To: design team
Subject: kick-off, tracked stair-climbing platform trolley

Our customer supplies handling equipment to removal firms and to installers of safes, boilers and copiers, by sale and by hire. It needs a battery-driven tracked stair-climbing platform trolley that one trained person can work. We expect to build 300 a year. This is a premium product: a day out of service costs the user more than a better part.

What it must do:
- Carry 420 kg, with the load's centre 400 mm above the platform, on stairs from 30 degrees (170 mm rise, 290 mm going) to 45 degrees (220 by 220 mm).
- Take load bases up to 450 mm wide and 600 mm deep. If a load's position limits what may be climbed, give the user a chart.
- Lean the load no more than 25 degrees from upright on a flight.
- Climb at 0.1 m/s or faster with the full load, for at least 400 steps on one charge.
- Hold itself on the stairs if power fails, and not roll away when left standing.
- On level floors, need no more than 300 N at the handle to push it fully loaded.

Limits:
- At most 650 mm wide, and 1,200 mm long in floor use, for doors and landings.
- Platform no more than 225 mm above the floor.
- Own mass 71 kg.
- Grip height adjustable from 1.1 to 1.2 m.
- 48 V supply, to suit the customer's chargers, and 1,050 W of rated motor power in all.
- Battery changed by hand, without tools.
- Protection to IP54; it will stand in rain and on building sites.

Processes and suppliers are open.

The designer's answer:

**What the stairs ask**

The hardest case is 420 kg plus about 80 kg of trolley on 45 degrees. Along the slope that is 500 × 9.81 × sin 45° = 3.47 kN, or 1.73 kN a track. The track's teeth slide on guides; at a friction of 0.2 this adds 0.35 kN, so each track must pull about 2.1 kN.

The other question is balance. A track touches only the step noses, so its usable length is shorter than its flat run.

**A flat run longer than two steps**

The longest step is 336 mm from nose to nose. A flat run under 672 mm would at times rest on one nose. I make it 753 mm from idler to bend roller, and raise the uphill end at 37 degrees to meet the first step.

On 220 × 220 stairs the lowest bearing nose can lie a whole step, 311 mm, uphill of the idler. I keep the plumb line 50 mm inside it. Another 100 mm of track would add about 85 mm of load reach, but also mass and length on landings.

**A deck that stays level**

A fixed deck is lighter. On 45 degrees, though, a load centre 575 mm above the lugs throws its plumb line 575 mm down the track, and only 753 - 311 = 442 mm can be relied on. It would also lean the load by the full stair angle. So the deck is hinged near the uphill end and swings through 55 degrees: 45 for the stairs and 10 to lean a load back.

With the deck level, the centre may stand 119 mm from the hinge. Leaning 10 degrees brings a centre 422 mm above the hinge back by 73 mm, so the limit is (119 + 73) / cos 10° = 195 mm. Nearer than 69 mm, the trolley rocks back over the bend at each step. The controller leans the deck only as far as the balance needs, and never over 20 degrees.

**Lifting from under a low deck**

A full load in the deck's middle asks 4,120 N × 0.363 m = 1,500 N m. A gearmotor at the hinge would need seventeen times the 90 N m of a track gearbox. A self-locking 10 kN linear actuator, lying at 14.5 degrees under the deck, has a lever of 158 mm when closed and gives 1,580 N m. The lever is longer at every other angle. The full 55 degrees use 220 of its 225 mm stroke.

The actuator pushes on a 50 × 50 × 3 mm cross member in S355. Taken as simply supported over 419 mm, that sees 9.5 kN × 419 / 4 = 995 N m, or about 125 MPa. The hinge shaft is 20 mm 42CrMo4: 4.7 kN a side on a 25 mm lever gives about 150 MPa.

The belly pan between the cheeks must stand 4.1 kN of deck load. In 2 mm S235 it would yield at an estimated 1.6 to 2 kN. A sheet gives way so early only by bending across its thickness, and its strength in that grows with the thickness squared. So I make it 3 mm in S355: (3 / 2)² × 355 / 235 = 3.4 times as strong, or 5.4 to 6.8 kN. It costs 1.4 kg. The added millimetre lies outside, as the gear cases are only 2 mm from the pan's inner face, and leaves 8 mm over the step noses.

**Wheels that leave before the stairs**

Turning on the tracks alone would scrub the floor with about 0.6 × 4,905 N × 0.753 / 4 = 550 N m. Fixed wheels below the lugs would catch the steps. I put the castor under the deck and two 100 mm wheels on sprung arms. The closing deck pushes the arms down until the lugs stand 25 mm off the floor. At 4.2 degrees of tilt the wheels are clear of the lugs.

This needs no second actuator, but the levers cost force. The wheel is 104 mm from the arm's pivot and the pusher 34 mm, so 190 kg on a wheel puts 5.7 kN into the deck rail.

**Two drives in line**

One motor with a differential could steer only by braking one side, so each track has its own 400 W motor. A pulley directly on the 80:1 gearbox would load its shaft with 140 N m / 0.041 m = 3.4 kN at peak; it bears 2.5 kN.

A 20:25 spur pair moves the pulley to its own shaft and makes the ratio 100:1. The pulley gets about 110 N m where 2.1 kN × 0.041 m = 86 N m is needed, and turns at 30 rpm, or 0.13 m/s. The two units fit end to end between the cheeks with 9 mm to spare.

At the 170 N m peak the teeth press with 170 / 0.025 / cos 20° = 7.2 kN. A needle bearing therefore carries the outer end of the gearbox's shaft; I estimate 2.4 kN stays on the gearbox, too near its 2.5 to be sure until the maker gives its bearings' places. Pinion and drive shaft are case-hardened 16MnCr5, hobbed and ground in their bores and seats.

**Keeping the track on its path**

The pulley is uphill, so the pull runs along the upper run and round the idler. The idler sees 4.2 kN in work and 8.3 kN at peak. A scalloped wheel holds the upper run down by its back while the lugs pass through. Below, the teeth slide in lipped polyethylene strips, which are screwed on for replacement.

**Making 300 a year**

Chassis and deck frame are sawn steel tube and laser-cut plate, MIG-welded in jigs and powder coated. Bores that must line up are finished after welding. Hoods are folded sheet. The deck's skin is 3 mm aluminium on weld studs.

The upright load frame is 6061-T6: one extrusion serves rails and crossbars. Battery case, guides and console shell are moulded in PC-ABS. So few parts must share a tool's cost that each shape is kept to two plates with draft, and cross holes are drilled.

**Power, stopping and leads**

The pack is 13S2P, 48 V and 6 Ah. It slides down two guides on to a blade connector, and a thumb frees its hook. Stop button and key switch each cut the contactor, both brakes and the gate drivers' supply. Descending with a full pack has nowhere to send its energy, so a 10 ohm resistor takes it: 53.7² / 10 = 288 W.

The battery lead passes behind the hinge shaft, where the deck's swing moves it little. The console lead runs inside the handle and coils below it to follow 200 mm of slide.

**Assembly and service**

Each drive shaft gets both bearings at the bench, where the press force runs through the shaft and not through the rollers. It then goes in through the seal's seat with pulley and seal on it. The track is laid on before lug wheel and outer drive plate, so changing one means taking off the hoods and those two, and slackening the idler. Deck, actuator and load frame follow.

**Check against the brief**

- 420 kg at 45 degrees: met for drive force. Strength isn't shown: the belly pan's estimate, at least 5.4 kN against 4.1, is still to be tested, and wheel arms, deck rails, load frame and their welds have to be worked out. For balance it is met only with the centre 69 to 195 mm from the hinge.
- Bases: 450 × 600 mm fits the deck. At full weight, 600 mm deep is missed from 35 degrees up; at 45 degrees an even load may be about 280 mm deep. At 30 degrees the window is 176 to 364 mm and the deep base's centre lies at 352. A chart gives these limits. The deep base at 45 degrees would take about 185 mm more track, over the 140 mm of length left; the buyer must say whether the chart is enough.
- First 220 mm step from the floor: likely missed, and to be tested; the drive axis is only 199 mm above the lugs. It must rise by more than 21 mm, which lengthens the track.
- Lean: met along the flight, 20 degrees at most. Likely missed where the trolley tips over the top step without props (see below): at 10 mm/s the actuator takes about 18 s to follow 45 degrees, far longer than a fall. To be tested with them.
- Speed: met, 0.13 m/s.
- Steps a charge: about 540 estimated; to be tested.
- Holding on stairs: met by the brakes, each of which holds 2 × 80 × 1.25 = 200 N m against 71; the lugs' grip on the step noses is to be tested.
- Left standing: after 10 s at rest the deck rises and sets the braked tracks down. Until then, or if key, stop button or a removed pack cuts the power first, the wheels are free; missed for that time. Both floor wheels need spring brakes that only a lever held at the handle frees, with a force still to be set for the steepest floor it may stand on.
- Push: 3% rolling resistance would be 150 N; to be tested.
- Width 563 mm, length about 1,060 mm, deck height 200 mm: met. The props and the longer track must fit in the 87 mm of width and 140 mm of length that are left.
- Mass: missed, about 80 kg against 71, and the wheel brakes, props and longer track will add to it. Nothing cheap saves even 9 kg: may it weigh more, or is a lighter chassis worth its price?
- Grip: met, 1,049 to 1,249 mm in 50 mm steps.
- 48 V and 2 × 400 + 250 = 1,050 W: met. Whether the customer's chargers stop at the pack's 53.3 V and fit its connector is still to be asked.
- Battery change: met.
- IP54: to be tested.
- One trained person: to be tried with a full load, from strapping to landing.
- Cost: not costed.

Weak spots I must test or must change: the actuator has only 80 N m over a mid-deck load, and the deck's own weight uses most of it; that moment must be summed, and the lever lengthened, with a longer stroke to suit, if too little is left. At peak each idler bearing carries 4.2 of its 4.75 kN before track tension is added; if that brings over 0.55 kN, a larger bearing is needed. Nothing props the trolley as it tips over the top step. Damped props at both ends must let it down no faster than the deck can keep the load within 25 degrees; their reach and force have to be worked out. The braking resistor's switch stops a long descent after about nine storeys; a larger resistor has to be sized.

None of these changes is in the model that follows. It can't be released without the wheel brakes and the props, nor, for 220 mm steps, without the higher drive axis.

design.py (build123d, millimetres) builds the pieces and their assembly, and ends with product, the parts list, where each made piece names the folder of its shop programs. Its other words: bodies: what moves as one, the first standing still; joins: how the copies of a body hold; joints: a tree, each at 0 in the pose drawn; stops: copies that meet at the end of a range; loops: pins that close a linkage; couples: gears, screws, belts and cables; followers: pushed along until they touch; rolls: how it runs on the floor; springs: their two ends; cables: drawn only; order: each copy with the way it comes from, and how far; show: about six seconds of the product at work; along: threaded on before the wire is fixed; carries: the load of its use; yearly: how many are made in a year; spec: the ratings, loads, sizes and flows of such a product; drives: what moves each axis; tools: tool points with their payload. Part 1 of 4:

FILE: design.py
"""Tracked stair-climbing platform trolley, 420 kg. The front is at -y; the operator stands at the raised end, with +x on the left."""

import functools
import math

from build123d import *


SIDES = (1, -1)  # left, right
UP = (Align.CENTER, Align.CENTER, Align.MIN)
DOWN = (Align.CENTER, Align.CENTER, Align.MAX)
LEAD = 0.5  # lead-in chamfer
TIGHT, BEARING_TIGHT, JOURNAL_TIGHT, SLIP = 0.03, 0.02, 0.012, 0.02  # interference of pins, of bearings in their holes and on a turning shaft, and the play of a dowel
RIVET_HOLE, RIVET_HEAD, LAP_GAP = 6, 0.5, 1  # rivet nuts M4: their hole, the reduced head, and the flat head under the guard
FOAM = 1.5  # foam tape, squeezed by a third
PITCHES = {3: 0.5, 4: 0.7, 5: 0.8, 6: 1, 8: 1.25, 10: 1.5}
CLEAR = {3: 3.4, 4: 4.5, 5: 5.5, 6: 6.6, 8: 8.5, 10: 10.5}

# Tracks
LIFT = 25  # lugs above the floor while the closed deck stands on its wheels
TRACK_X, TRACK_W = 234.5, 42
LUGS, LUG_PITCH, LUG_H, LUG_ROOT, LUG_TIP, FIRST_LUG = 44, 51.4, 9, 23, 11, 5
TEETH_PER_LUG, TOOTH_ROOT, TOOTH_TIP = 4, 9.2, 6.4
BACK, LAND, DEEP = 5, 1.5, 5  # the track's back, land and tooth tips, from its cords
SLOPE = 37
DRIVE = (261, 224)
PULLEY_TEETH, PULLEY_PLAY = 20, 0.2
IDLER_D, IDLER_FLANGE, IDLER_W, IDLER_RIM, IDLER_RECESS, IDLER_AXLE_SHORT = 94, 100, 48, 2.5, (80, 3), 0.2
ROLLER_D, ROLLER_W, AXLE_THREAD_L = 56, 39, 14
AXLE_PLAY, AXLE_SPACER, SPACER_HOLE = 1, (6.4, 10, 6), 10.2  # a roller's axle is so much shorter than its fork is wide; the lug wheel's is lengthened by a spacer that floats in the bend plate
TOP_ROLLER = (60, 180)
SCALLOPS, SCALLOP_D, SCALLOP_PCD = 5, 28, 79  # the lug wheel's room for the lugs

# Chassis
BEAM, BEAM_WALL, BEAM_Y, INCLINE_U = 50, 2, (-624, 42), (-211, -45)
INCLINE_MITRE = 14  # the incline beam's upper end leaves the way free for the pinion's needle bearing
STRIP_T, STRIP_LIP, STRIP_Y, STRIP_U = 5, (3.5, 7), (-622, 40), (-222, -30)
STRIP_MITRE = 25  # the short strip's ends keep 2.5 clear of roller and pulley
STRIP_SCREWS_Y, STRIP_SCREWS_U, STRIP_SINK, STRIP_WEAR = (-590, -440, -290, -140, 10), (-190, -110), 12, 1.52  # the heads lie so deep
PLATE_T, CHEEK_T, SEAT_T, SEAT_FLARE = 4, 6, 4, 2
TENSION_Y, TENSION_Z, TENSION_SLOT = (-720, -603), (39, 123), (-696, -675, 13.3)
LUG_Y, LUG_AF, BLOCK_D, BLOCK_L, BLOCK_SEAT, TENSION_SCREW = (-642, -618), 16, 24, 18, 9.5, 60
CROSS_Y, CROSS_WALL = -175, 3
PAN_T, PAN_Y, PAN_Z, PAN_R, PAN_RIMS = 3, 43, 49, 37.5, (146, 246)  # the pan stays 8 clear of a stair's nose between two lugs
SKIN = 1.5
HOOD_Y, HOOD_Z, HOOD_SCREWS, HOOD_HOLE, SKIRT_END = (-698, 17.5), (71, 166.5), ((-572, 58), (-13, 58)), 5, -75
CHEEK_HOOD_NOSE, CHEEK_HOOD_R, CHEEK_HOOD_TOP, CHEEK_HOOD_END, CHEEK_HOOD_SLOPE = (52, 185), 32.5, (240, 298), (270, 297), 22.5
SKIN_SCREW, LINER_SCREW = (-150, -12), (150, 243)
GUARD_M, GUARD_Z, GUARD_LAP, GUARD_SCREW_DROP, GUARD_SCREWS = 74, 270, 19, 12, (-130, 0, 130)
EDGE_GAP, EDGE_SEAL, SEAL_OVER, LAP_TAPE = 2, (4, 2.8, 4), 1, 6  # the edge seal's leg, bead and height
GUARD_PLUGS = [(s * 124, u) for s in SIDES for u in (-63, -96)]
PAN_GLANDS, GLAND_D = ((30, 105), (-98, 105), (-110, 72)), 20  # for actuator, inclinometer and braking resistor
PAN_SOCKETS, SOCKET_NOSE, SOCKET_BACK, ELBOW, LEADS_Y = ((85, 72), (70, 108)), (18, 3, 10), 14, (24, 30), 32  # for battery and console; a plug's elbow: its height and reach
POWER_LEAD, CONSOLE_LEAD, GLAND_LEAD = 9, 4, 6  # diameters
CLIP_T, CLIP_REACH, PAN_CLIPS_X, CROSS_CLIP = 1.5, 9, (5, 165), (105, -170)  # P-clips: the band, its eye's distance from the screw, and where they hold battery, console and actuator lead

# Drives
MODULE, GEAR_TEETH, PINION_TEETH, BACKLASH, GEAR_W, PINION_W = 2, 25, 20, 0.12, 20, 20
MOTOR_TURN = 192
GEARBOX, MOTOR, BRAKE = (80, 60), (80, 66), (76, 32)  # diameter and length
MOTOR_PILOT, MOTOR_PCD, MOTOR_SHAFT, MOTOR_SHOULDER, MOTOR_SHAFT_L, MOTOR_GROOVE = 44, 60, 25, 16, 48, (15.2, 1.1)
NEEDLE_BEARING, NEEDLE_SLEEVE = (16, 22, 12), (26, 29, 3)  # BK1612: bore, outside, width; its sleeve: seat, flange and the flange's thickness
NEEDLE_TIGHT = (0.04, 0.01)  # the sleeve in the cheek, and the bearing in the sleeve, whose bore the cheek closes by 0.02 more
SPLINES, SPLINE, SPLINE_PLAY = 6, (18, 22, 5), (0.02, 0.3, 0.03)  # ISO 14, 6 x 18 x 22: bore, outside and width
CASE_H, CASE_FLOOR, CASE_R, CASE_POCKETS, CASE_RING = 41, 15.5, (32.5, 49.5), (56, 72), 43
CASE_SCREWS, CASE_DOWELS = (0, -70, -125, 125), (-20, -100)  # degrees round the motor, where the incline beam leaves the cheek free
CASE_THREAD, CASE_DOWEL = (16, 19), (6, 14, 4)  # tapped and drilled depth; the dowel's diameter, length and stand-out
CASE_DOWEL_HOLE = ((5.8, 12.5), (CASE_DOWEL[0] - TIGHT, 10.5))  # drilled and reamed: diameter and depth
SHAFT_D, COLLAR_D, SEAL_RAMP, SHOULDER, SPACER_T, SEAL_D = 25, 35, (32, 3.6), (22, 1), 4, 55
WAVE_WASHER = (33, 39.4, 0.4, 1.7)  # bore, outside, sheet and working height
DRIVE_BEARING = IDLER_BEARING = (17, 40, 12, 24.4)  # 6203: bore, outside, width, inner ring
GEAR_BEARING, ROLLER_BEARING = (17, 40, 12, 25), (15, 32, 9, 20.4)  # NJ203, 6002
PULLEY_KEY = (8, 7, 40, 4, 3.3)  # DIN 6885: width, height, length, depth in shaft and hub
DRIVE_PLATE_R, DRIVE_PLATE_L, DRIVE_PLATE_T, BOSS_D, BOSS_H = 42, 96, 6, 46, 14.5
DRIVE_PLATE_SCREWS, SINK_M6, BOSS_EDGE = ((-62, 9.5), (-62, -9.5)), 13.44, 1
PLATE_DOWELS, PLATE_DOWEL, PLATE_DOWEL_DEEP, BEAM_BLOCK = ((-56, -19), (-88, 0)), (8, 16, 4.6), 4.8, (50, 43, 10)
RELIEF, MOTOR_COUNTERBORE = (32, 0.6), (11, 7.5)  # the relief clears a bearing's inner ring

# Deck
DECK_W, DECK_L, DECK_Z, DECK_RIM, DECK_T, DECK_BEND = 530, 710, 200, 26, 3, 4
DECK_SHORT = 4  # the sheet's rear edge clears the cheek hoods at full tilt
HINGE, HINGE_D, TILT, PARK_TILT = (8, 178), 20, 55, 8
HINGE_SLEEVE, HINGE_BUSH, HINGE_COLLAR = (30, 48.4), (23, 16.5, 30, 1.5), (34, 12)
HINGE_OVER, COLLAR_PLAY, COLLAR_TURN, COLLAR_DOG, DOG_HOLE = 4, 0.5, 60, (4, 3), (4.2, 3.5)  # a set screw's dog point pins each collar to the shaft
RAIL_X = 164.5
DECK_TUBE, DECK_WALL, SIDE_RAIL_Y, CROSS_RAILS_Y, FRONT_RAIL_W = 40, 3, (-612, 30), (-110, -330), 60
OUTRIGGER, OUTRIGGER_X, OUTRIGGERS_Y = (30, 20, 2), 257.5, (-40, -220, -500)
RIBS_Y = (-40, -220, -420, -500)  # flat, so that the actuator passes under them
SIDE_STUDS_Y, FRONT_STUD_X, STUD_HOLE, NUT_HOLE = (-280, -460), 110, 10, 20
CASTOR_Y, CASTOR_TRAIL, WHEEL_D, CASTOR_W, CASTOR_HOLES = -651, 33, 100, 46, (80, 60)
MOUNT, MOUNT_Y, MOUNT_R, BAND_T, PAD_T = (120, 98, 22), -702, 8, 3, 10
ANCHOR_Y, ACTUATOR_L, ACTUATOR_SLOPE, STROKE, PIN_D, PIN_HOLE, EAR_T, EAR_GAP = -221, 385, 14.5, 225, 12, 12.1, 6, 33
PIN_HEAD, CLIP_GROOVE = (18, 4), (11.5, 1.1)  # for a circlip DIN 471 12 x 1
SENSOR_X = -60

# Loads
RATED_KG, RATED_HIGH, STEEPEST_STEP = 420, 400, (220, 220)  # the height of its centre over the deck; rise and going
OWN_KG, OWN_CENTRE = 80, (-48, 253)  # with the frame upright and the deck raised
MOST_LEAN, TIP_MARGIN = 20, 50  # on stairs the deck leans back so far at most, or as far as its stroke allows; the plumb line stays so far from tipping downhill

# Floor wheels: the closing deck pushes their sprung arms down. Places on an arm count from its pivot
FLOOR_WHEEL_X, FLOOR_WHEEL_Y, FLOOR_WHEEL_W, HUB_L = 158, -30, 50, 55  # the arm's block is as long as the wheel's hub
ARM_T, ARM_GAP, ARM_SWING, ARM_BLOCK, ARM_BORE, ARM_BAR_L = 5, 57, 25, 32, 15, 72
JOURNAL_PLAY, JOURNAL_HEAD, JOURNAL_GROOVE = 0.04, (20, 4), (14.3, 1.1)  # for a circlip DIN 471 15 x 1
ARM_STUD, ARM_PIN, ARM_NUB = (34, 6, 20), (13, 40, 6), (16, 6)  # place and diameter; the nub's height when it stops, and its radius
PUSHER, PUSHER_Y = (30, 20), -97
SPRING_D, SPRING_WIRE, SPRING_COILS, SPRING_FREE, SPRING_FITTED = 14, 1.8, 26, 70, 110

# Load frame: s runs along its rails from the pivot, n from their load face to the rear
POST, POST_WALL, POST_Y, POST_TOP, POST_MOUTH = (30, 70), 3, -9, 324, 22
PIVOT, PIVOT_HOLE, PIVOT_SLEEVE_D, FOLD = (-17, 229), 10.2, 14, 35
PIVOT_PLAY, PIVOT_NIP, PIVOT_WASHER = 1, 0.2, (10.5, 20, 2)  # on each side: of the bushes in the post, and by which the sleeve ends short of its outside
RAIL, RAIL_WALL, RAIL_S = (20, 40), 2.3, (16, 672)
FOOT_T, FOOT_EYE, FOOT_S, FOOT_PIN_S, FOOT_SCREW_S, PIVOT_BUSH_D, TIP_HOLE = 15, 13, 450, 48, 158, 18, 6
LOCK_S, LOCK_D, LOCK_HOLE, LOCK_BOSS, LOCK_STUD, LOCK_TURNS = 82, 10, 11, (20, 8), 20, 6
CROSSBARS_S, STRAP_S, STRAP = (158, 578), 310, (40, 3)
SPARE_HOLES_S, SPARE_D, GUIDE_SCREWS_S, PILOT_D = (104, 206, 260, 430, 511), 4.5, (232, 388), 3.8
HANDLE_X, HANDLE_D, HANDLE_WALL, HANDLE_R = 197.5, 25, 2, 55
HANDLE_S, HANDLE_BEND, HANDLE_RISE = (364, 719), 60, 202
SLEEVE_S, SLEEVE_L, SLEEVE_D, SLEEVE_BORE, SLEEVE_SCREW = 631, 90, 33, 28, 28
LINER, LINER_FLANGE = (25.4, 12), (32, 1.5)  # bore and length; diameter and thickness
CRUSH_SLEEVE = (6.4, 10, 18)  # carries a screw's head on the rail's far wall
SLIDE, STOP_PIN, HANDLE_STUD, HANDLE_TURNS, SPIGOT_HOLE = 200, (5, 35), 36, 4, 13.5
INDEX_PITCH, INDEX_D, DOG_POINT = 50, 6, (5.5, 4)  # a knob's point enters a hole in the leg, and its shoulder clamps the leg
GRIP_X, GRIP_D = (39, 134), 31
KNOB_D, KNOB_H, KNOB_LOBES = 56, 23, 8

# Battery: a low pack behind the strap
DRAFT, WALL = 1, 2.5  # of all mouldings
GUIDE_S, GUIDE_T, GUIDE_GROOVE, GUIDE_LIP_S = (170, 399), 10.5, 3.2, 372
GUIDE_WINDOW, GUIDE_WINDOW_S = (5, 17), 337
CATCH, CATCH_LEAF, CATCH_PAD = 2.5, (14, 40, 2.2), (8, 14)  # the hook's flat and its ramp are the thumb's pad
PACK_X, PACK_S, PACK_N, PACK_RAMP, PACK_LID_T, PACK_WING = 143.5, (172, 285), (8.5, 52.5), (2, 7), 2.5, (7.6, 90)
RING_TOP, RING_W, RING_LEDGE, RING_SLOT = 316, (116, 100), 22, (82, 18)
BUFFER = (280, 10, 4)
PACK_SCREWS = [(x, 276.5) for x in (-120, 0, 120)] + [(x, 180.5) for x in (-130, -45, 45, 130)]
PACK_SINK = (3.2, 6.2)
PLUG, PLUG_LEAD, PLUG_SLEEVE, SOCKET, SOCKET_LEADS = (30, 10, 9), 1, 28, (40, 16, 12.5), (3.5, 18)
PACK_VENTS_X, PACK_VENT_S, PACK_VENT_W, MEMBRANE = (30, 52), (246, 272), 15, (46, 32, 0.3)

# Console: y runs from its nose to its rear, z along the joystick, from the middle of the handle's bar
CONSOLE_TILT, LID_T, GUARD_T = 28, 2, 2
CONSOLE_Y, CONSOLE_Z, CONSOLE_HALF, PLAN_Z, WAIST_Y, KEYS_Y, KEYS_SLOPE = (-148, 28), (14.5, 82), (35, 33), 100, -60, -48, 10
CONSOLE_CHIN = ((-148, 82), (-55, 33), (-36, 14.5))
JOYSTICK_Y, JOYSTICK_HOLE, JOYSTICK_PCD, STICK_Z = -8, 36.5, 43, 10
KEYS, KEY, DISPLAY, DISPLAY_Y = [(s * 12, y) for s in SIDES for y in (-17, -28, -39)], (15, 7), (42, 18), -68
KEY_BOARD, KEY_BOARD_Y, KEY_BOARD_HOLES, SPACER_H = (59, 51), -29, (51, 39), 8
MAT, MAT_RIM, MAT_BEAD = (46, 36, 0.8), 2, (1.6, 1, 20)  # the bead's width, height and flank angle
LID_POSTS, NOSE_POST_Y, CLAMP_SCREWS = ((21, -38), (-21, -38), (-20, 14)), -86, (26, 42)
STOP_AT, STOP_HOLE = (10, 42), 16.2
SWITCH_AT, SWITCH_HOLE, SWITCH_L, SPIGOT_BORE = (-74, 57), 12.2, 24, 10
HOOK_AT, HOOK_D, HOOK = (4, 77), 2.5, (35, 90, 6, 5)  # shank, bend, its radius, tip

# Electrics
BOARD_T, CONTROLLER, CONTROLLER_U, CONTROLLER_HOLES, STANDOFF_D, STANDOFF_H = 1.6, (240, 110), -156, (115, 100), 4.2, 10
CONTACTOR_AT, CONTACTOR_STUDS, FUSE_AT, FUSE_STUDS, BASE_HOLES = (-10, 69), (11, -11), (150, 68), (-15, 15), 56  # the input stud first
RESISTOR_AT, RESISTOR, RESISTOR_HOLES = (-12, 79), (190, 60, 30), 203  # (x, z) on the rear face of the cross member
SOCKETS = {"supply": (55, -40), "contactor": (92, -45), "console": (98, -26), "actuator": (-22, -42), "resistor": (-72, -47), "inclinometer": (-98, -45),
           "left motor": (72, 43), "right motor": (-72, 43), "left sensors": (24, 45), "right sensors": (-24, 45)}
KEY_SOCKETS = {"controller": (0, 21.5), "joystick": (-15, 21.5), "stop": (15, 21.5), "display": (0, -20), "key switch": (-14, -20)}


def toward(point, angle, length):
    return point[0] + length * math.cos(math.radians(angle)), point[1] + length * math.sin(math.radians(angle))


def incline(u, m):
    """(y, z) of the point u up the raised end and m above it, from the drive axis."""
    return toward(toward(DRIVE, SLOPE, u), SLOPE + 90, m)


def incline_at(m, y=None, z=None):
    """Where the line m above the drive axis reaches that y or z."""
    y0, z0 = incline(0, m)
    rise = math.tan(math.radians(SLOPE))
    return (y, z0 + (y - y0) * rise) if z is None else (y0 + (z - z0) / rise, z)


def wrap(circles):
    """A band laid anticlockwise round circles (x, y, r), with a negative r outside it: for each, the heading on, the straight's length and the angle wrapped."""
    runs = []
    for (x0, y0, r0), (x1, y1, r1) in zip(circles, [*circles[1:], circles[0]]):
        apart = math.hypot(x1 - x0, y1 - y0)
        runs.append((math.degrees(math.atan2(y1 - y0, x1 - x0) - math.asin((r1 - r0) / apart)), math.sqrt(apart**2 - (r1 - r0) ** 2)))
    return [(*run, (math.copysign(1, c[2]) * (run[0] - before[0])) % 360) for c, run, before in zip(circles, runs, [runs[-1], *runs])]


def band_length(circles):
    return sum(length + math.radians(angle) * abs(c[2]) for c, (_, length, angle) in zip(circles, wrap(circles)))


def taut_idler(y=TENSION_SLOT[0]):
    """The place in its slots where the idler draws the track taut."""
    for _ in range(3):
        y += (band_length([(y, CORD_Z + IDLER_R, IDLER_R), *REAR_WHEELS]) - LUGS * LUG_PITCH) / 2
    return y, CORD_Z + IDLER_R


def run_to(k):
    """The length of track from under the idler to where it meets wheel k."""
    runs = wrap(TRACK_WHEELS)
    return sum(run[1] for run in runs[:k]) + sum(math.radians(run[2]) * abs(wheel[2]) for run, wheel in zip(runs[1:k], TRACK_WHEELS[1:k]))


def stair_reach(rise, going, high):
    """How near to the hinge (deck level) and how far from it (most lean) the rated load's centre may lie along the deck, if it is so high over the deck.
    Once in each step the highest nose under the flat run lies a whole step downhill of the bend, and once the lowest lies a whole step uphill of the idler."""
    slope, step = math.atan2(rise, going), math.hypot(rise, going)
    lean = min(math.radians(MOST_LEAN), math.radians(TILT) - slope)

    def overhang(nose_y, margin=0):
        spare = lambda y, z: (y - nose_y) * math.cos(slope) - (z - LIFT - LUG_H) * math.sin(slope) - margin
        return spare(*HINGE) + spare(*OWN_CENTRE) * OWN_KG / RATED_KG

    return overhang(BEND_ROLLER[0] - step), (overhang(IDLER[0] + step, TIP_MARGIN) + (high + DECK_Z - HINGE[1]) * math.sin(lean)) / math.cos(lean)


def incline_end(m):
    """The u of an incline beam's mitred end, m above the drive axis."""
    return INCLINE_U[1] - (m - BEAM_M + BEAM / 2) * math.tan(math.radians(INCLINE_MITRE))


def clip_eye(d):
    """Where a P-clip holds a lead of this diameter: so far beside its screw, and so high."""
    return d / 2 + CLIP_T + CLIP_REACH, d / 2 + CLIP_T


# Places that follow from the sizes
IN_X, OUT_X = TRACK_X - BEAM / 2, TRACK_X + BEAM / 2
CHEEK_X = IN_X - CHEEK_T
HOOD_HALF, SKIN_X = BEAM / 2 + RIVET_HEAD + SKIN, OUT_X + RIVET_HEAD
TOOTH_PITCH = LUG_PITCH / TEETH_PER_LUG
CORD_Z = LIFT + LUG_H + BACK
PULLEY_R = PULLEY_TEETH * TOOTH_PITCH / (2 * math.pi)
BEAM_Z = CORD_Z + DEEP + STRIP_T + BEAM / 2
BEAM_M = BEAM_Z - CORD_Z - PULLEY_R
IDLER_R, BEND_R, TOP_R = IDLER_D / 2 + DEEP, ROLLER_D / 2 + DEEP, SCALLOPS * LUG_PITCH / (2 * math.pi)
BEND_ROLLER = incline_at(BEND_R - PULLEY_R, z=CORD_Z + BEND_R)
REAR_WHEELS = [(*BEND_ROLLER, BEND_R), (*DRIVE, PULLEY_R), (*TOP_ROLLER, -TOP_R)]
IDLER = taut_idler()
TRACK_WHEELS = [(*IDLER, IDLER_R), *REAR_WHEELS]
ROLLER_X = TRACK_X - (ROLLER_W + AXLE_PLAY) / 2
LOAD_Y = HINGE[0] - math.floor(stair_reach(*STEEPEST_STEP, RATED_HIGH)[1])
SHAFT_TURN = SLOPE - 90 + math.degrees((FIRST_LUG - run_to(2)) % TOOTH_PITCH / PULLEY_R)
LUG_WHEEL_TURN = wrap(TRACK_WHEELS)[2][0] + 90 - math.degrees((FIRST_LUG - run_to(3)) % LUG_PITCH / TOP_R)
PINION_TURN = MOTOR_TURN - (SHAFT_TURN - MOTOR_TURN) * GEAR_TEETH / PINION_TEETH + 180 / PINION_TEETH
GEAR_CENTRES = MODULE * (GEAR_TEETH + PINION_TEETH) / 2
MOTOR_AXIS = toward(DRIVE, MOTOR_TURN, GEAR_CENTRES)
CASE_X = CHEEK_X - CASE_H
GEAR_X = CASE_X + CASE_FLOOR + SHOULDER[1]
CASE_SEAT = GEAR_BEARING[2] + WAVE_WASHER[3]
NEEDLE_X = IN_X + NEEDLE_SLEEVE[2] - NEEDLE_BEARING[2]
PULLEY_X = TRACK_X - TRACK_W / 2
CASE_HOLES, CASE_DOWEL_HOLES = ([toward(MOTOR_AXIS, MOTOR_TURN + a, CASE_RING) for a in angles] for angles in (CASE_SCREWS, CASE_DOWELS))
CASE_THREADS, CASE_PIN_SEATS = ([toward((GEAR_CENTRES, 0), a, CASE_RING) for a in sorted({s * a for s in SIDES for a in angles})] for angles in (CASE_SCREWS, CASE_DOWELS))
PLATE_PIN_SEATS = sorted({(u, s * m) for u, m in PLATE_DOWELS for s in SIDES})
MOTOR_HOLES = [toward((0, 0), 45 + 90 * k, MOTOR_PCD / 2) for k in range(4)]
PAN_REAR = DRIVE[0] + PAN_R
GUARD_Y, GUARD_HALF_W = (PAN_Y - LAP_GAP - SKIN, PAN_REAR + LAP_GAP + SKIN), CHEEK_X - EDGE_GAP
BASE_STUDS = [(x + s * BASE_HOLES / 2, y) for x, y in (CONTACTOR_AT, FUSE_AT) for s in SIDES]
CLIP_STUDS = [(x, z + up * clip_eye(d)[0]) for x, (_, z), d, up in zip(PAN_CLIPS_X, PAN_SOCKETS, (POWER_LEAD, CONSOLE_LEAD), (1, -1))]
CROSS_CLIP_SCREW = (CROSS_CLIP[0] - clip_eye(GLAND_LEAD)[0], CROSS_CLIP[1])
CONTROLLER_POSTS = [(i * CONTROLLER_HOLES[0], j * CONTROLLER_HOLES[1] / 2) for i in (-1, 0, 1) for j in (-1, 1)]
DECK_UNDER = DECK_Z - DECK_T
DECK_RAIL_Z = DECK_UNDER - DECK_TUBE / 2
FRONT_RAIL_Y = SIDE_RAIL_Y[0] - FRONT_RAIL_W / 2
CASTOR_Z = DECK_UNDER - DECK_TUBE - PAD_T
CASTOR_BOLTS = [(i * CASTOR_HOLES[0] / 2, j * CASTOR_HOLES[1] / 2) for j in (-1, 1) for i in SIDES]
STUDS = [(s * RAIL_X, y) for s in SIDES for y in SIDE_STUDS_Y] + [(s * FRONT_STUD_X, FRONT_RAIL_Y) for s in SIDES] + [(0, y) for y in CROSS_RAILS_Y]
COLLAR_X = CHEEK_X - COLLAR_PLAY - HINGE_COLLAR[1] / 2
ANCHOR = (ANCHOR_Y, BEAM_Z)
PIN_GRIP = EAR_GAP + 2 * EAR_T + 0.3
ROD_EYE = toward(ANCHOR, 180 - ACTUATOR_SLOPE, ACTUATOR_L)
ARM_PIVOT = (CROSS_Y + (BEAM + ARM_BLOCK) / 2, BEAM_Z)
ARM_WHEEL = (FLOOR_WHEEL_Y - ARM_PIVOT[0], WHEEL_D / 2 - ARM_PIVOT[1])
ARM_X = (FLOOR_WHEEL_X - ARM_GAP / 2 - ARM_T, FLOOR_WHEEL_X + ARM_GAP / 2 + ARM_T)
ARM_GRIP = ARM_GAP + 2 * ARM_T + 1
PUSHER_Z = (ARM_PIVOT[1] + ARM_STUD[1] + ARM_STUD[2] / 2, DECK_UNDER - DECK_TUBE)
SPRING_Z, PIN_IN_HOOK = ARM_PIVOT[1] + ARM_PIN[1], (ARM_PIN[2] + SPRING_WIRE) / 2
SPRING_Y = [ARM_PIVOT[0] + ARM_PIN[0] + PIN_IN_HOOK - back for back in (SPRING_FITTED, 0)]
SPRING_ANCHOR = (SPRING_Y[0] + PIN_IN_HOOK, SPRING_Z)
MID_N = RAIL[1] / 2
RAIL_IN, RAIL_OUT = RAIL_X - RAIL[0] / 2, RAIL_X + RAIL[0] / 2
PLUG_S = CROSSBARS_S[0] + RAIL[0] / 2
LOCK = (PIVOT[0] + MID_N, PIVOT[1] + LOCK_S)
LOCK_X = RAIL_X - POST[0] / 2 - LOCK_BOSS[1]
BRIDGE_Z = PIVOT[1] + (PIVOT[0] - POST_Y + POST[1] / 2 - POST_WALL) * math.tan(math.radians(FOLD))
STOP_PIN_S = SLEEVE_S - SLEEVE_L / 2 - LINER_FLANGE[1] - SLIDE - STOP_PIN[0] / 2
KNOB_X = HANDLE_X - HANDLE_D / 2 - HANDLE_STUD
STOP_SCREW_S = STOP_PIN_S - STOP_PIN[0] / 2 - 4.56
BAR = toward((MID_N, HANDLE_S[1]), 90 - HANDLE_BEND, HANDLE_RISE)
CONSOLE_TURN = CONSOLE_TILT - (90 - FOLD)
KEY_BOARD_Z = -SPACER_H
LID_UNDER, RIM_DROP = CONSOLE_Z[1] - LID_T, LID_T + 2 * FOAM / 3
TOWER_TOP = CONSOLE_Z[1] - SPACER_H
GUARD_HALF = CONSOLE_HALF[0] + 0.6 + GUARD_T
SLANT = math.tan(math.radians(DRAFT))
FLANK = math.atan2(CONSOLE_HALF[0] - CONSOLE_HALF[1], WAIST_Y - CONSOLE_Y[0])
SWITCH_X = CONSOLE_HALF[0] - (WAIST_Y - SWITCH_AT[0]) * math.tan(FLANK) - (PLAN_Z - SWITCH_AT[1]) * SLANT
KEY_BOARD_POSTS = [(i * KEY_BOARD_HOLES[0] / 2, j * KEY_BOARD_HOLES[1] / 2) for i in SIDES for j in SIDES]
CLAMP_HOLES = [(i * CLAMP_SCREWS[0] / 2, j * CLAMP_SCREWS[1] / 2) for i in SIDES for j in SIDES]
JOYSTICK_HOLES = [toward((0, 0), 45 + 90 * k, JOYSTICK_PCD / 2) for k in range(4)]

INCLINE = Pos(0, *DRIVE) * Rot(X=SLOPE)
FRAME = Pos(0, *PIVOT) * Rot(X=90 - FOLD)
CONSOLE = FRAME * Pos(0, *BAR) * Rot(X=CONSOLE_TURN)
KEY_PANEL = Pos(0, KEYS_Y, CONSOLE_Z[1]) * Rot(X=-KEYS_SLOPE)
NOSE_SEAT = KEY_PANEL * Pos(0, NOSE_POST_Y, -SPACER_H)
STOP_SEAT = Pos(STOP_AT[0], CONSOLE_Y[1] - (PLAN_Z - STOP_AT[1]) * SLANT, STOP_AT[1]) * Rot(X=-90 - DRAFT)
SWITCH_SEAT = Pos(SWITCH_X, *SWITCH_AT) * Rot(Z=-math.degrees(FLANK)) * Rot(Y=90 + DRAFT)
ACTUATOR = Pos(0, *ANCHOR) * Rot(X=90 - ACTUATOR_SLOPE)
BOARD = INCLINE * Pos(0, CONTROLLER_U, STANDOFF_H - PAN_R)


# Sketches and features that many pieces share


def outline(*corners):
    """A polygon of corners (x, y) or (x, y, radius)."""
    points = [c[:2] for c in corners]
    if sum(a[0] * b[1] - b[0] * a[1] for a, b in zip(points, points[1:] + points[:1])) < 0:
        points.reverse()
    with BuildSketch() as sketch:
        Polygon(*points, align=None)
        for x, y, radius in (c for c in corners if len(c) == 3):
            fillet(sketch.vertices().sort_by_distance((x, y, 0))[0], radius)
    return sketch.sketch


def hull(*circles):
    """The outline round circles (x, y, r), given anticlockwise."""
    with BuildSketch() as sketch:
        with BuildLine():
            for (x, y, r), (heading, length, angle) in zip(circles, wrap(circles)):
                CenterArc((x, y), r, heading - 90 - angle, angle)
                PolarLine(toward((x, y), heading - 90, r), length, heading)
        make_face()
    return sketch.sketch


def folded(t, *corners):
    """The section of a sheet whose outer face runs anticlockwise through corners; those between the ends are (x, y, inside radius)."""
    normals = [Vector(a[1] - b[1], b[0] - a[0]).normalized() for a, b in zip(corners, corners[1:])]
    shifts = [(a + b) * (t / (1 + a.dot(b))) for a, b in zip([normals[0], *normals], [*normals, normals[-1]])]
    inner = [(c[0] + v.X, c[1] + v.Y, *c[2:]) for c, v in zip(corners, shifts)]
    return outline(*[(*c[:2], c[2] + t) if c[2:] else c for c in corners], *inner[::-1])


def box_tube(w, h, wall):
    with BuildSketch() as sketch:
        RectangleRounded(w, h, wall + 1.5)
        RectangleRounded(w - 2 * wall, h - 2 * wall, 1.5, mode=Mode.SUBTRACT)
    return sketch.sketch


def holes(d, depth, along, *points, sink=0):
    """Holes from these points, countersunk to the diameter sink."""
    with Locations(*[Plane(p, z_dir=along) for p in points]):
        Cylinder(d / 2, depth, align=UP, mode=Mode.SUBTRACT)
        if sink:
            Cone(sink / 2, d / 2, (sink - d) / 2, align=UP, mode=Mode.SUBTRACT)


def through(d, t, *points):
    """Holes through a plate that lies on z = 0."""
    holes(d, t, (0, 0, 1), *[(x, y, 0) for x, y in points])


def shouldered(*steps):
    """(r, z) along a shaft or bore of steps (diameter, from, to)."""
    return [(d / 2, z) for d, *ends in steps for z in ends]


def spin(outside, inside=None, lead=LEAD):
    """Revolves a piece about z, with a lead-in on the rims of both its ends."""
    (r0, z0), (r1, z1) = outside[0], outside[-1]
    points = [(r0 - lead, z0), (r0, z0 + lead), *outside[1:-1], (r1, z1 - lead), (r1 - lead, z1)]
    if inside:
        r0, r1 = inside[0][0], inside[-1][0]
        points += [(r1 + lead, z1), (r1, z1 - lead), *inside[-2:0:-1], (r0, z0 + lead), (r0 + lead, z0)]
    else:
        points += [(0, z1), (0, z0)]
    revolve(Plane.XZ * outline(*points), Axis.Z)


def end_threads(d, depth, *ends):
    """A blind thread in each end (z, way in) of a shaft, drilled three pitches deeper."""
    core, deep = (d - PITCHES[d]) / 2, depth + 3 * PITCHES[d]
    for z, way in ends:
        section = [(0, 0), (d / 2, 0), (d / 2, depth), (core, depth), (core, deep), (0, deep + 0.6 * core)]
        revolve(Plane.XZ * outline(*[(r, z + way * h) for r, h in section]), Axis.Z, mode=Mode.SUBTRACT)


def splined(bore, outside, width):
    with BuildSketch() as section:
        with PolarLocations(0, SPLINES // 2, angular_range=180):
            Rectangle(2 * outside, width)
        Circle(outside / 2, mode=Mode.INTERSECT)
        Circle(bore / 2)
    return section.sketch


def hub_keyway(bore, key, length):
    Box(bore / 2 + key[4], key[0], length, align=(Align.MIN, Align.CENTER, Align.MIN), mode=Mode.SUBTRACT)


def shaft_keyway(d, key, z):
    with BuildSketch(Plane.YZ.offset(d / 2 - key[3])) as slot:
        with Locations((0, z)):
            SlotOverall(key[2], key[0], rotation=90)
    extrude(slot.sketch, key[1], mode=Mode.SUBTRACT)


# Chassis weldment


def make_track_beam():
    with BuildPart() as beam:
        extrude(Plane.XZ.offset(-BEAM_Y[1]) * box_tube(BEAM, BEAM, BEAM_WALL), BEAM_Y[1] - BEAM_Y[0])
        holes(RIVET_HOLE, BEAM_WALL, (0, 0, 1), *[(0, y, -BEAM / 2) for y in STRIP_SCREWS_Y])
        holes(RIVET_HOLE, BEAM, (1, 0, 0), *[(-BEAM / 2, y, z - BEAM_Z) for y, z in HOOD_SCREWS])
    return beam.part


def make_incline_beam():
    with BuildPart() as beam:
        extrude(Plane.XZ.offset(-INCLINE_U[1]) * box_tube(BEAM, BEAM, BEAM_WALL), INCLINE_U[1] - INCLINE_U[0])
        split(bisect_by=Plane((0, incline_end(BEAM_M), 0), z_dir=(0, *toward((0, 0), INCLINE_MITRE, 1))), keep=Keep.BOTTOM)
        holes(RIVET_HOLE, BEAM_WALL, (0, 0, 1), *[(0, u, -BEAM / 2) for u in STRIP_SCREWS_U])
        holes(RIVET_HOLE, BEAM, (1, 0, 0), (-BEAM / 2, SKIN_SCREW[0], SKIN_SCREW[1] - BEAM_M))
        for d, places in ((CLEAR[6], DRIVE_PLATE_SCREWS), (PLATE_DOWEL[0], PLATE_DOWELS)):
            holes(d, BEAM, (1, 0, 0), *[(-BEAM / 2, u, m - BEAM_M) for u, m in places])
    return beam.part


def make_beam_block():
    """Welded into the end of an incline beam, for the drive plate's screws and dowels"""
    length, width, t = BEAM_BLOCK
    back, low, high = INCLINE_U[1] - length, BEAM_M - width / 2, BEAM_M + width / 2
    with BuildPart() as block:
        extrude(outline((back, low), (incline_end(low), low), (incline_end(high), high), (back, high)), t)
        through(6, t, *DRIVE_PLATE_SCREWS)
        through(PLATE_DOWEL[0] - TIGHT, t, *PLATE_DOWELS)
    return block.part


def make_cross_member():
    with BuildPart() as member:
        extrude(Plane.YZ * box_tube(BEAM, BEAM, CROSS_WALL), IN_X, both=True)
        holes(6, CROSS_WALL, (0, 0, 1), (0, 0, -BEAM / 2))  # vent
        holes(5, CROSS_WALL, (0, -1, 0), *[(RESISTOR_AT[0] + s * RESISTOR_HOLES / 2, BEAM / 2, RESISTOR_AT[1] - BEAM_Z) for s in SIDES])
        holes(5, CROSS_WALL, (0, 0, -1), (CROSS_CLIP_SCREW[0], CROSS_CLIP_SCREW[1] - CROSS_Y, BEAM / 2))
    return member.part


def make_anchor_ear():
    root = CROSS_Y - BEAM / 2 - ANCHOR_Y
    with BuildPart() as ear:
        extrude(outline((root, -19), (root, 19), (-16, 15, 14), (-16, -15, 14)), EAR_T)
        through(PIN_HOLE, EAR_T, (0, 0))
    return ear.part


def cheek(s):
    """For side s; the gear case's screws, the seal and the needle bearing's sleeve go in from its outer face, the axles' screws from its inner one."""
    rear, lobe, belly = GUARD_Y[1], 18, PAN_R + 1
    outer, inward = CHEEK_T * (s > 0), (0, 0, -s)
    with BuildPart() as plate:
        extrude(outline((-70, PAN_Z - 2, 4), (*incline_at(-belly, z=PAN_Z - 2), 10), (*incline_at(-belly, y=rear), belly), (rear, GUARD_Z + 4, 24), (200, GUARD_Z + 4, 20),
                        (28, HINGE[1] + lobe, 10), (HINGE[0] - 12, HINGE[1] + lobe, lobe), (-70, BEAM_Z + 23, 10)), CHEEK_T)
        holes(SEAL_D, CHEEK_T, inward, (*DRIVE, outer), sink=SEAL_D + 2 * LEAD)
        holes(CLEAR[6], CHEEK_T, inward, *[(*p, outer) for p in CASE_HOLES], sink=SINK_M6)
        through(HINGE_D, CHEEK_T, HINGE)
        through(NEEDLE_SLEEVE[0], CHEEK_T, MOTOR_AXIS)
        holes(CLEAR[6], CHEEK_T, (0, 0, s), *[(*p, CHEEK_T - outer) for p in (BEND_ROLLER, TOP_ROLLER)], sink=SINK_M6)
        through(CASE_DOWEL[0] + SLIP, CHEEK_T, *CASE_DOWEL_HOLES)
        through(4, CHEEK_T, LINER_SCREW)
    return plate.part


def make_left_cheek():
    return cheek(1)


def make_right_cheek():
    return cheek(-1)


def bend_plate_outline():
    return outline((1, 44), (42, 43), (42, 40), (86, 40, 14), (153, 100), (40.5, 233, 21))


def make_bend_plate():
    with BuildPart() as plate:
        extrude(bend_plate_outline(), PLATE_T)
        through(SPACER_HOLE, PLATE_T, TOP_ROLLER)
    return plate.part


def make_axle_seat():
    """Takes the bend roller's thrust"""
    slot = ROLLER_BEARING[0] + 0.2
    with BuildPart() as seat:
        extrude(outline((-15, -8), (15, -8), (15, 16, 6), (-15, 16, 6)), SEAT_T)
        with BuildSketch():
            with Locations((0, -5)):
                SlotCenterToCenter(10, slot, rotation=90)
            add(outline(*[(s * (slot / 2 + out), z) for s, out, z in ((-1, SEAT_FLARE, -8), (1, SEAT_FLARE, -8), (1, 0, -4), (-1, 0, -4))]))
        extrude(amount=SEAT_T, mode=Mode.SUBTRACT)
    return seat.part


def make_tension_plate():
    (y0, y1), (z0, z1) = TENSION_Y, TENSION_Z
    with BuildPart() as plate:
        with BuildSketch():
            with BuildLine():
                nose = y0 + (z1 - z0) / 2
                Polyline((nose, z0), (y1, z0), (y1, z1), (nose, z1))
                ThreePointArc((nose, z1), (y0, (z0 + z1) / 2), (nose, z0))
            make_face()
            with Locations((sum(TENSION_SLOT[:2]) / 2, IDLER[1])):
                SlotCenterToCenter(TENSION_SLOT[1] - TENSION_SLOT[0], TENSION_SLOT[2], mode=Mode.SUBTRACT)
        extrude(amount=PLATE_T)
    return plate.part


def make_tension_lug():
    with BuildPart() as lug:
        with BuildSketch():
            RegularPolygon(LUG_AF / 2, 6, major_radius=False)
            Circle(4, mode=Mode.SUBTRACT)
        extrude(amount=LUG_Y[1] - LUG_Y[0])
    return lug.part


def make_belly_pan():
    floor = PAN_Z + PAN_T
    with BuildPart() as pan:
        section = folded(PAN_T, (PAN_Y, PAN_RIMS[0]), (PAN_Y, PAN_Z, PAN_T), (*incline_at(-PAN_R, z=PAN_Z), PAN_T), (*incline_at(-PAN_R, y=PAN_REAR), PAN_R - PAN_T), (PAN_REAR, PAN_RIMS[1]))
        extrude(Plane.YZ * section, CHEEK_X, both=True)
        holes(GLAND_D + 0.3, PAN_T, (0, 1, 0), *[(x, PAN_Y, z) for x, z in (*PAN_GLANDS, *PAN_SOCKETS)])
        holes(RIVET_HOLE, PAN_T, (0, 1, 0), *[(x, y, z - GUARD_SCREW_DROP) for x in GUARD_SCREWS for y, z in zip((PAN_Y, PAN_REAR - PAN_T), PAN_RIMS)])
        holes(4, PAN_T, (0, 0, -1), *[(*at, floor) for at in BASE_STUDS])
        holes(4, PAN_T, (0, 1, 0), *[(x, PAN_Y, z) for x, z in CLIP_STUDS])
        holes(STANDOFF_D, PAN_T, (0, *toward((0, 0), SLOPE + 90, 1)), *[(x, *incline(CONTROLLER_U + u, -PAN_R)) for x, u in CONTROLLER_POSTS])
    return pan.part


# Hoods and guard


def hood_front():
    """The lower edge of a track hood's sides, round the tension plate and down to the front screw."""
    (y0, _), (z0, z1), notch_y, notch_z = HOOD_Y, HOOD_Z, TENSION_Y[1] + 1.5, TENSION_Z[1] + 1.5
    return [(y0, z1 - 6), (-676, notch_z), (notch_y, notch_z), (notch_y, z0), (-592, z0), (-592, 52, 2), (-564, 52, 2), (-564, z0)]


def make_left_track_hood():
    (y0, y1), (z0, z1) = HOOD_Y, HOOD_Z
    side = outline((y0, z1 + 1), *hood_front(), (-35, z0), (-35, 52, 2), (-6, 52, 2), (-6, z0), (4, z0), (y1, 140), (y1, z1 + 1))
    with BuildPart() as hood:
        extrude(Plane.XZ.offset(-y1) * folded(SKIN, (HOOD_HALF, 50), (HOOD_HALF, z1, SKIN), (0.5 - HOOD_HALF, z1)), y1 - y0)
        extrude(Plane.YZ * side, BEAM, both=True, mode=Mode.INTERSECT)
        with Locations((0.5 - BEAM / 2, SKIRT_END, z1)):
            Box(5, 2 * BEAM, 5, align=(Align.MAX, Align.MIN, Align.CENTER), mode=Mode.SUBTRACT)  # clears the cheek
        holes(HOOD_HOLE, BEAM, (1, 0, 0), *[(0, *at) for at in HOOD_SCREWS])
    return hood.part


def make_right_track_hood():
    return mirror(make_left_track_hood(), Plane.YZ)


def make_track_skirt():
    """A hood's inner side, stitch-welded under its top; a channel so deep can't be folded"""
    top, low, step, over = HOOD_Z[1] - SKIN, HOOD_Z[0], CROSS_Y - BEAM / 2 - 6, BEAM_Z + BEAM / 2 + 3
    with BuildPart() as skirt:
        extrude(outline((HOOD_Y[0], top), *hood_front(), (step, low), (step, over), (SKIRT_END, over), (SKIRT_END, top)), SKIN)  # clears the cross member and the cheek
        through(HOOD_HOLE, SKIN, HOOD_SCREWS[0])
    return skirt.part


def cheek_hood_corners():
    """The outer line of the hood over the raised end, from its rear to its front."""
    front = CHEEK_HOOD_NOSE[0] - CHEEK_HOOD_R
    knee = CHEEK_HOOD_NOSE[1] + CHEEK_HOOD_R * math.tan(math.radians(90 - CHEEK_HOOD_SLOPE) / 2)
    return [CHEEK_HOOD_END, (*CHEEK_HOOD_TOP, 40), (front, knee, CHEEK_HOOD_R), (front, HOOD_Z[1] + 1.5)]


def make_left_cheek_top():
    with BuildPart() as top:
        extrude(Plane.YZ * folded(SKIN, *[(*c[:2], c[2] - SKIN) if c[2:] else c for c in cheek_hood_corners()]), SKIN_X - CHEEK_X)
        extrude(Plane.YZ * outline(CHEEK_HOOD_NOSE, toward(CHEEK_HOOD_NOSE, 152, 60), toward(CHEEK_HOOD_NOSE, 225, 70)), CHEEK_T + 1, mode=Mode.SUBTRACT)  # the cheek's hinge lobe passes here
    return top.part


def make_right_cheek_top():
    return mirror(make_left_cheek_top(), Plane.YZ)


def drive_plate_outline(margin=0):
    r, end = DRIVE_PLATE_R + margin, -DRIVE_PLATE_L - margin
    corner = 12 + margin
    return hull((0, 0, r), (end + corner, r - corner, corner), (end + corner, corner - r, corner))


def make_cheek_skin():
    corners = cheek_hood_corners()
    with BuildPart() as skin:
        with BuildSketch():
            add(outline(*corners, (CHEEK_HOOD_NOSE[0], corners[-1][1]), incline(-175, -22), incline(-60, -22), (263, 240)))
            add(Pos(*DRIVE) * Rot(Z=SLOPE) * drive_plate_outline(1.5), mode=Mode.SUBTRACT)
            add(offset(bend_plate_outline(), 1.5, kind=Kind.INTERSECTION, mode=Mode.PRIVATE), mode=Mode.SUBTRACT)
        extrude(amount=SKIN)
        through(HOOD_HOLE, SKIN, incline(*SKIN_SCREW))
    return skin.part


def make_cheek_liner():
    corners, seam = cheek_hood_corners(), GUARD_M + 0.8
    with BuildPart() as liner:
        with BuildSketch():
            add(outline(*corners, incline_at(seam, y=PAN_Y), incline_at(seam, z=GUARD_Z + 0.8), (CHEEK_HOOD_END[0], GUARD_Z + 0.8)))
            with Locations((HINGE[0] + HINGE_COLLAR[0] / 2 + 3, HINGE[1])):
                Rectangle(40, 120, align=(Align.MAX, Align.CENTER), mode=Mode.SUBTRACT)
        extrude(amount=SKIN)
        through(HOOD_HOLE, SKIN, LINER_SCREW)
    return liner.part


def guard_section(t, lap=GUARD_LAP):
    """So thick inward of the guard's outer face, and so far down past the pan's rims."""
    (front, rear), less = GUARD_Y, t - SKIN
    return folded(t, (rear, PAN_RIMS[1] - lap), (rear, GUARD_Z, 20 - less), (*incline_at(GUARD_M, z=GUARD_Z), 3 - less), (*incline_at(GUARD_M, y=front), 3 - less), (front, PAN_RIMS[0] - lap))

def make_motor_guard():
    normal = (0, *toward((0, 0), SLOPE - 90, 1))
    with BuildPart() as guard:
        extrude(Plane.YZ * guard_section(SKIN), GUARD_HALF_W, both=True)
        holes(HOOD_HOLE, SKIN, (0, 1, 0), *[(x, y, z - GUARD_SCREW_DROP) for x in GUARD_SCREWS for y, z in zip((GUARD_Y[0], GUARD_Y[1] - SKIN), PAN_RIMS)])
        holes(4, SKIN, normal, *[(x, *incline(u, GUARD_M)) for x, u in GUARD_PLUGS])
    return guard.part


# Running gear


def strip_corners():
    """A groove in its back takes the rivet nuts' heads."""
    half, (lip, deep) = BEAM / 2, STRIP_LIP
    side = [(4.5, -RIVET_HEAD), (4.5, 0), (half, 0), (half, -STRIP_T - deep), (half - lip + 1, -STRIP_T - deep), (half - lip, -STRIP_T - deep + 2), (half - lip, -STRIP_T)]
    return side + [(-x, z) for x, z in side[::-1]]


def wear_strip(ends, screws, mitre=0):
    """ends: of its back; a mitre makes it longer toward its lips."""
    deep = STRIP_T + STRIP_LIP[1]
    more = deep * math.tan(math.radians(mitre))
    with BuildPart() as strip:
        extrude(Plane.XZ.offset(-ends[1] - more) * outline(*strip_corners()), ends[1] - ends[0] + 2 * more)
        extrude(Plane.YZ * outline((ends[0], 0), (ends[0] - more, -deep), (ends[1] + more, -deep), (ends[1], 0)), BEAM, both=True, mode=Mode.INTERSECT)
        holes(CLEAR[4], STRIP_T, (0, 0, 1), *[(0, y, -STRIP_T) for y in screws], sink=STRIP_SINK)
    return strip.part


def make_long_wear_strip():
    return wear_strip(STRIP_Y, STRIP_SCREWS_Y)


def make_short_wear_strip():
    return wear_strip(STRIP_U, STRIP_SCREWS_U, STRIP_MITRE)


def track_point(s, out):
    """The point s along the track's cords from under the idler, and so far outside them."""
    runs = wrap(TRACK_WHEELS)
    s %= LUGS * LUG_PITCH
    for k, (heading, length, _) in enumerate(runs):
        if s <= length:
            return toward(toward(TRACK_WHEELS[k], heading - 90, TRACK_WHEELS[k][2] + out), heading, s)
        wheel, angle = TRACK_WHEELS[(k + 1) % 4], runs[(k + 1) % 4][2]
        s -= length
        if s <= math.radians(angle) * abs(wheel[2]) or k == 3:
            return toward(wheel, heading - 90 + math.degrees(s / wheel[2]), wheel[2] + out)
        s -= math.radians(angle) * abs(wheel[2])


def make_track():
    lug = [(-LUG_ROOT / 2, BACK), (-LUG_TIP / 2, BACK + LUG_H), (LUG_TIP / 2, BACK + LUG_H), (LUG_ROOT / 2, BACK)]
    tooth = [(-TOOTH_ROOT / 2, -LAND), (-TOOTH_TIP / 2, -DEEP), (TOOTH_TIP / 2, -DEEP), (TOOTH_ROOT / 2, -LAND)]
    with BuildPart() as track:
        with BuildLine(mode=Mode.PRIVATE) as back:
            for s in (FIRST_LUG + k * LUG_PITCH for k in range(LUGS)):
                Polyline(*[track_point(s + a, h) for a, h in lug])
                a, b, c = (Vector(track_point(s + along, BACK)) for along in (LUG_ROOT / 2, LUG_PITCH / 2, LUG_PITCH - LUG_ROOT / 2))
                Line(a, c) if ((a + c) / 2 - b).length < 0.02 else ThreePointArc(a, b, c)
        teeth = [track_point(FIRST_LUG + k * TOOTH_PITCH + a, h) for k in range(LUGS * TEETH_PER_LUG) for a, h in tooth]
        extrude(Face(back.wire(), [Wire.make_polygon(teeth)]), TRACK_W, dir=(0, 0, 1))
    return track.part


def seats(bearing, z0, z1):
    """A bore with a seat for this bearing in each end."""
    _, d, width, _ = bearing
    return shouldered((d - BEARING_TIGHT, z0, z0 + width), (d - 5, z0 + width, z1 - width), (d - BEARING_TIGHT, z1 - width, z1))


def make_idler():
    rim, (recess, deep) = IDLER_RIM, IDLER_RECESS
    bore = seats(IDLER_BEARING, deep, IDLER_W - deep)
    r = bore[0][0]
    with BuildPart() as idler:
        spin(shouldered((IDLER_FLANGE, 0, rim), (IDLER_D, rim, IDLER_W - rim), (IDLER_FLANGE, IDLER_W - rim, IDLER_W)),
             [(recess / 2, 0), (recess / 2, deep), (r + LEAD, deep), (r, deep + LEAD), *bore[1:-1], (r, IDLER_W - deep - LEAD), (r + LEAD, IDLER_W - deep), (recess / 2, IDLER_W - deep), (recess / 2, IDLER_W)])
    return idler.part


def make_roller():
    with BuildPart() as roller:
        spin(shouldered((ROLLER_D, 0, ROLLER_W)), seats(ROLLER_BEARING, 0, ROLLER_W))
    return roller.part


def lug_wheel_blank():
    with BuildPart() as blank:
        spin(shouldered((2 * (TOP_R - BACK), 0, ROLLER_W)), seats(ROLLER_BEARING, 0, ROLLER_W))
    return blank.part


def make_lug_wheel():
    """Holds the upper run down by the track's back, while the lugs pass through its scallops"""
    with BuildPart() as wheel:
        add(lug_wheel_blank())
        with PolarLocations(SCALLOP_PCD / 2, SCALLOPS):
            Cylinder(SCALLOP_D / 2, ROLLER_W, align=UP, mode=Mode.SUBTRACT)
    return wheel.part


def axle(bearing, span, thread, short=0):
    """Stands between the plates, or so far short of each; its collar parts two bearings that span so much."""
    length = BEAM - 2 * short
    seat = (length - span) / 2 + bearing[2]
    with BuildPart() as part:
        spin(shouldered((bearing[0], 0, seat), (bearing[0] + 4, seat, length - seat), (bearing[0], length - seat, length)))
        end_threads(thread, AXLE_THREAD_L, (0, 1), (length, -1))
    return part.part


def make_idler_axle():
    """Its end screws clamp the slotted plates on two shaft spacers, and these on the bearings."""
    return axle(IDLER_BEARING, IDLER_W - 2 * IDLER_RECESS[1], 8, IDLER_AXLE_SHORT)


def make_roller_axle():
    """It goes in with play, and its inner screw draws it against the cheek."""
    return axle(ROLLER_BEARING, ROLLER_W, 6, AXLE_PLAY / 2)


def make_tension_block():
    with BuildPart() as block:
        spin(shouldered((TENSION_SLOT[2] - 0.3, 0.3 - PLATE_T, 0), (BLOCK_D, 0, BLOCK_L)), shouldered((CLEAR[8], 0.3 - PLATE_T, BLOCK_SEAT), (14, BLOCK_SEAT, BLOCK_L)))
    return block.part


# Drives


def spur(teeth):
    """Involute teeth of 20 degrees, one on +x, that run on past the blank's rim."""
    pitch = MODULE * teeth / 2
    base, root, tip = pitch * math.cos(math.radians(20)), pitch - 1.25 * MODULE, pitch + 1.1 * MODULE
    involute = lambda r: math.tan(a := math.acos(min(base / r, 1))) - a
    half = lambda r: math.degrees((math.pi * MODULE / 2 - BACKLASH) / (2 * pitch) + involute(pitch) - involute(r))
    low = max(base, root + 0.4)
    radii = [low + (tip - low) * k / 4 for k in range(5)]
    with BuildSketch() as sketch:
        with BuildLine():
            for angle in (360 * k / teeth for k in range(teeth)):
                point = lambda r, way: toward((0, 0), angle + way * half(r), r)
                for way in SIDES:
                    Line(point(root, way), point(low, way))
                    Spline(*[point(r, way) for r in radii])
                CenterArc((0, 0), tip, angle - half(tip), 2 * half(tip))
                CenterArc((0, 0), root, angle + half(root), 360 / teeth - 2 * half(root))
        make_face()
    return sketch.sketch


def make_pinion():
    with BuildPart() as pinion:
        spin(shouldered((MODULE * (PINION_TEETH + 2), 0, PINION_W)), shouldered((SPLINE[0], 0, PINION_W)))
        extrude(spur(PINION_TEETH), PINION_W, dir=(0, 0, 1), mode=Mode.INTERSECT)
        extrude(splined(*SPLINE), PINION_W, mode=Mode.SUBTRACT)
    return pinion.part


def pulley_corners():
    gap = [(-TOOTH_ROOT / 2, LAND), (-TOOTH_TIP / 2, DEEP + PULLEY_PLAY), (TOOTH_TIP / 2, DEEP + PULLEY_PLAY), (TOOTH_ROOT / 2, LAND)]
    return [toward((0, 0), 360 * k / PULLEY_TEETH + math.degrees((s + math.copysign(PULLEY_PLAY, s)) / PULLEY_R), PULLEY_R - deep) for k in range(PULLEY_TEETH) for s, deep in gap]


def make_pulley():
    with BuildPart() as pulley:
        spin(shouldered((3 * PULLEY_R, 0, TRACK_W)), shouldered((SHAFT_D, 0, TRACK_W)))
        extrude(outline(*pulley_corners()), TRACK_W, mode=Mode.INTERSECT)
        hub_keyway(SHAFT_D, PULLEY_KEY, TRACK_W)
    return pulley.part


def shaft_seats():
    """From the gear's inner face: journal, seal collar, pulley seat, journal."""
    bore, width, pulley = DRIVE_BEARING[0] + JOURNAL_TIGHT, DRIVE_BEARING[2], PULLEY_X - GEAR_X
    return [(bore, -SHOULDER[1] - GEAR_BEARING[2], -SHOULDER[1]), (COLLAR_D, GEAR_W, pulley - SEAL_RAMP[1]), (SHAFT_D - 0.02, pulley, pulley + TRACK_W), (bore, pulley + TRACK_W, pulley + TRACK_W + SPACER_T + width)]


def shaft_blank(stock=0):
    """With so much on the diameter of its seats. A cone leads the seal's lip on to its collar, and a thread in the outer end takes a puller in service."""
    inner, collar, pulley, outer = [(d + stock, *ends) for d, *ends in shaft_seats()]
    tip = MODULE * (GEAR_TEETH + 2) / 2
    gear = [(tip - LEAD, 0), (tip, LEAD), (tip, GEAR_W - LEAD), (tip - LEAD, GEAR_W)]
    with BuildPart() as blank:
        spin([*shouldered(inner, (SHOULDER[0], -SHOULDER[1], 0)), *gear, *shouldered(collar), (SEAL_RAMP[0] / 2, pulley[1]), *shouldered(pulley, outer)])
        end_threads(6, AXLE_THREAD_L, (outer[2], -1))
    return blank.part


def make_drive_shaft():
    """In one piece with its gear, which passes through the seal's seat in the cheek."""
    with BuildSketch() as gaps:
        Circle(MODULE * (GEAR_TEETH + 4) / 2)
        add(spur(GEAR_TEETH), mode=Mode.SUBTRACT)
    with BuildPart() as shaft:
        add(shaft_blank())
        extrude(gaps.sketch, GEAR_W, dir=(0, 0, 1), mode=Mode.SUBTRACT)
        shaft_keyway(SHAFT_D, PULLEY_KEY, TRACK_X - GEAR_X)
    return shaft.part


def make_shaft_spacer():
    """Its wide face bears on a hub or a tension plate, its narrow one on the bearing's inner ring."""
    with BuildPart() as spacer:
        spin(shouldered((32, 0, SPACER_T - 1.5), (22, SPACER_T - 1.5, SPACER_T)), shouldered((DRIVE_BEARING[0] + 0.1, 0, SPACER_T)), lead=0.3)
    return spacer.part


def case_outline(margin=0):
    return hull((0, 0, CASE_R[0] + margin), (GEAR_CENTRES, 0, CASE_R[1] + margin))


def make_gear_case():
    """Drilled for either side. The roller bearing slides in its seat, on a wave washer that takes up the weldment's scatter."""
    seat = GEAR_BEARING[1]
    motor_screws = [(GEAR_CENTRES + x, y) for x, y in MOTOR_HOLES]
    with BuildPart() as case:
        extrude(case_outline(), CASE_H)
        for d, x in zip(CASE_POCKETS, (0, GEAR_CENTRES)):
            holes(d, CASE_H, (0, 0, 1), (x, 0, CASE_FLOOR))
        holes(seat + SLIP, CASE_SEAT, (0, 0, -1), (0, 0, CASE_FLOOR), sink=seat + 2 * LEAD)
        holes(MOTOR_PILOT, CASE_FLOOR, (0, 0, 1), (GEAR_CENTRES, 0, 0), sink=MOTOR_PILOT + 2 * LEAD)
        through(CLEAR[6], CASE_FLOOR, *motor_screws)
        holes(*MOTOR_COUNTERBORE, (0, 0, -1), *[(*p, CASE_FLOOR) for p in motor_screws])
        for d, depth in zip((6, 6 - PITCHES[6]), CASE_THREAD):
            holes(d, depth, (0, 0, -1), *[(*p, CASE_H) for p in CASE_THREADS])
        for d, depth in CASE_DOWEL_HOLE:
            holes(d, depth, (0, 0, -1), *[(*p, CASE_H) for p in CASE_PIN_SEATS])
    return case.part


def make_needle_sleeve():
    """Pressed into the cheek from outside, over the end of the gearbox's shaft, so that the pinion runs between two bearings."""
    (seat, flange, t), (_, bore, length) = NEEDLE_SLEEVE, NEEDLE_BEARING
    with BuildPart() as sleeve:
        spin(shouldered((seat + NEEDLE_TIGHT[0], 0, length - t), (flange, length - t, length)), shouldered((bore - NEEDLE_TIGHT[1], 0, length)))
    return sleeve.part
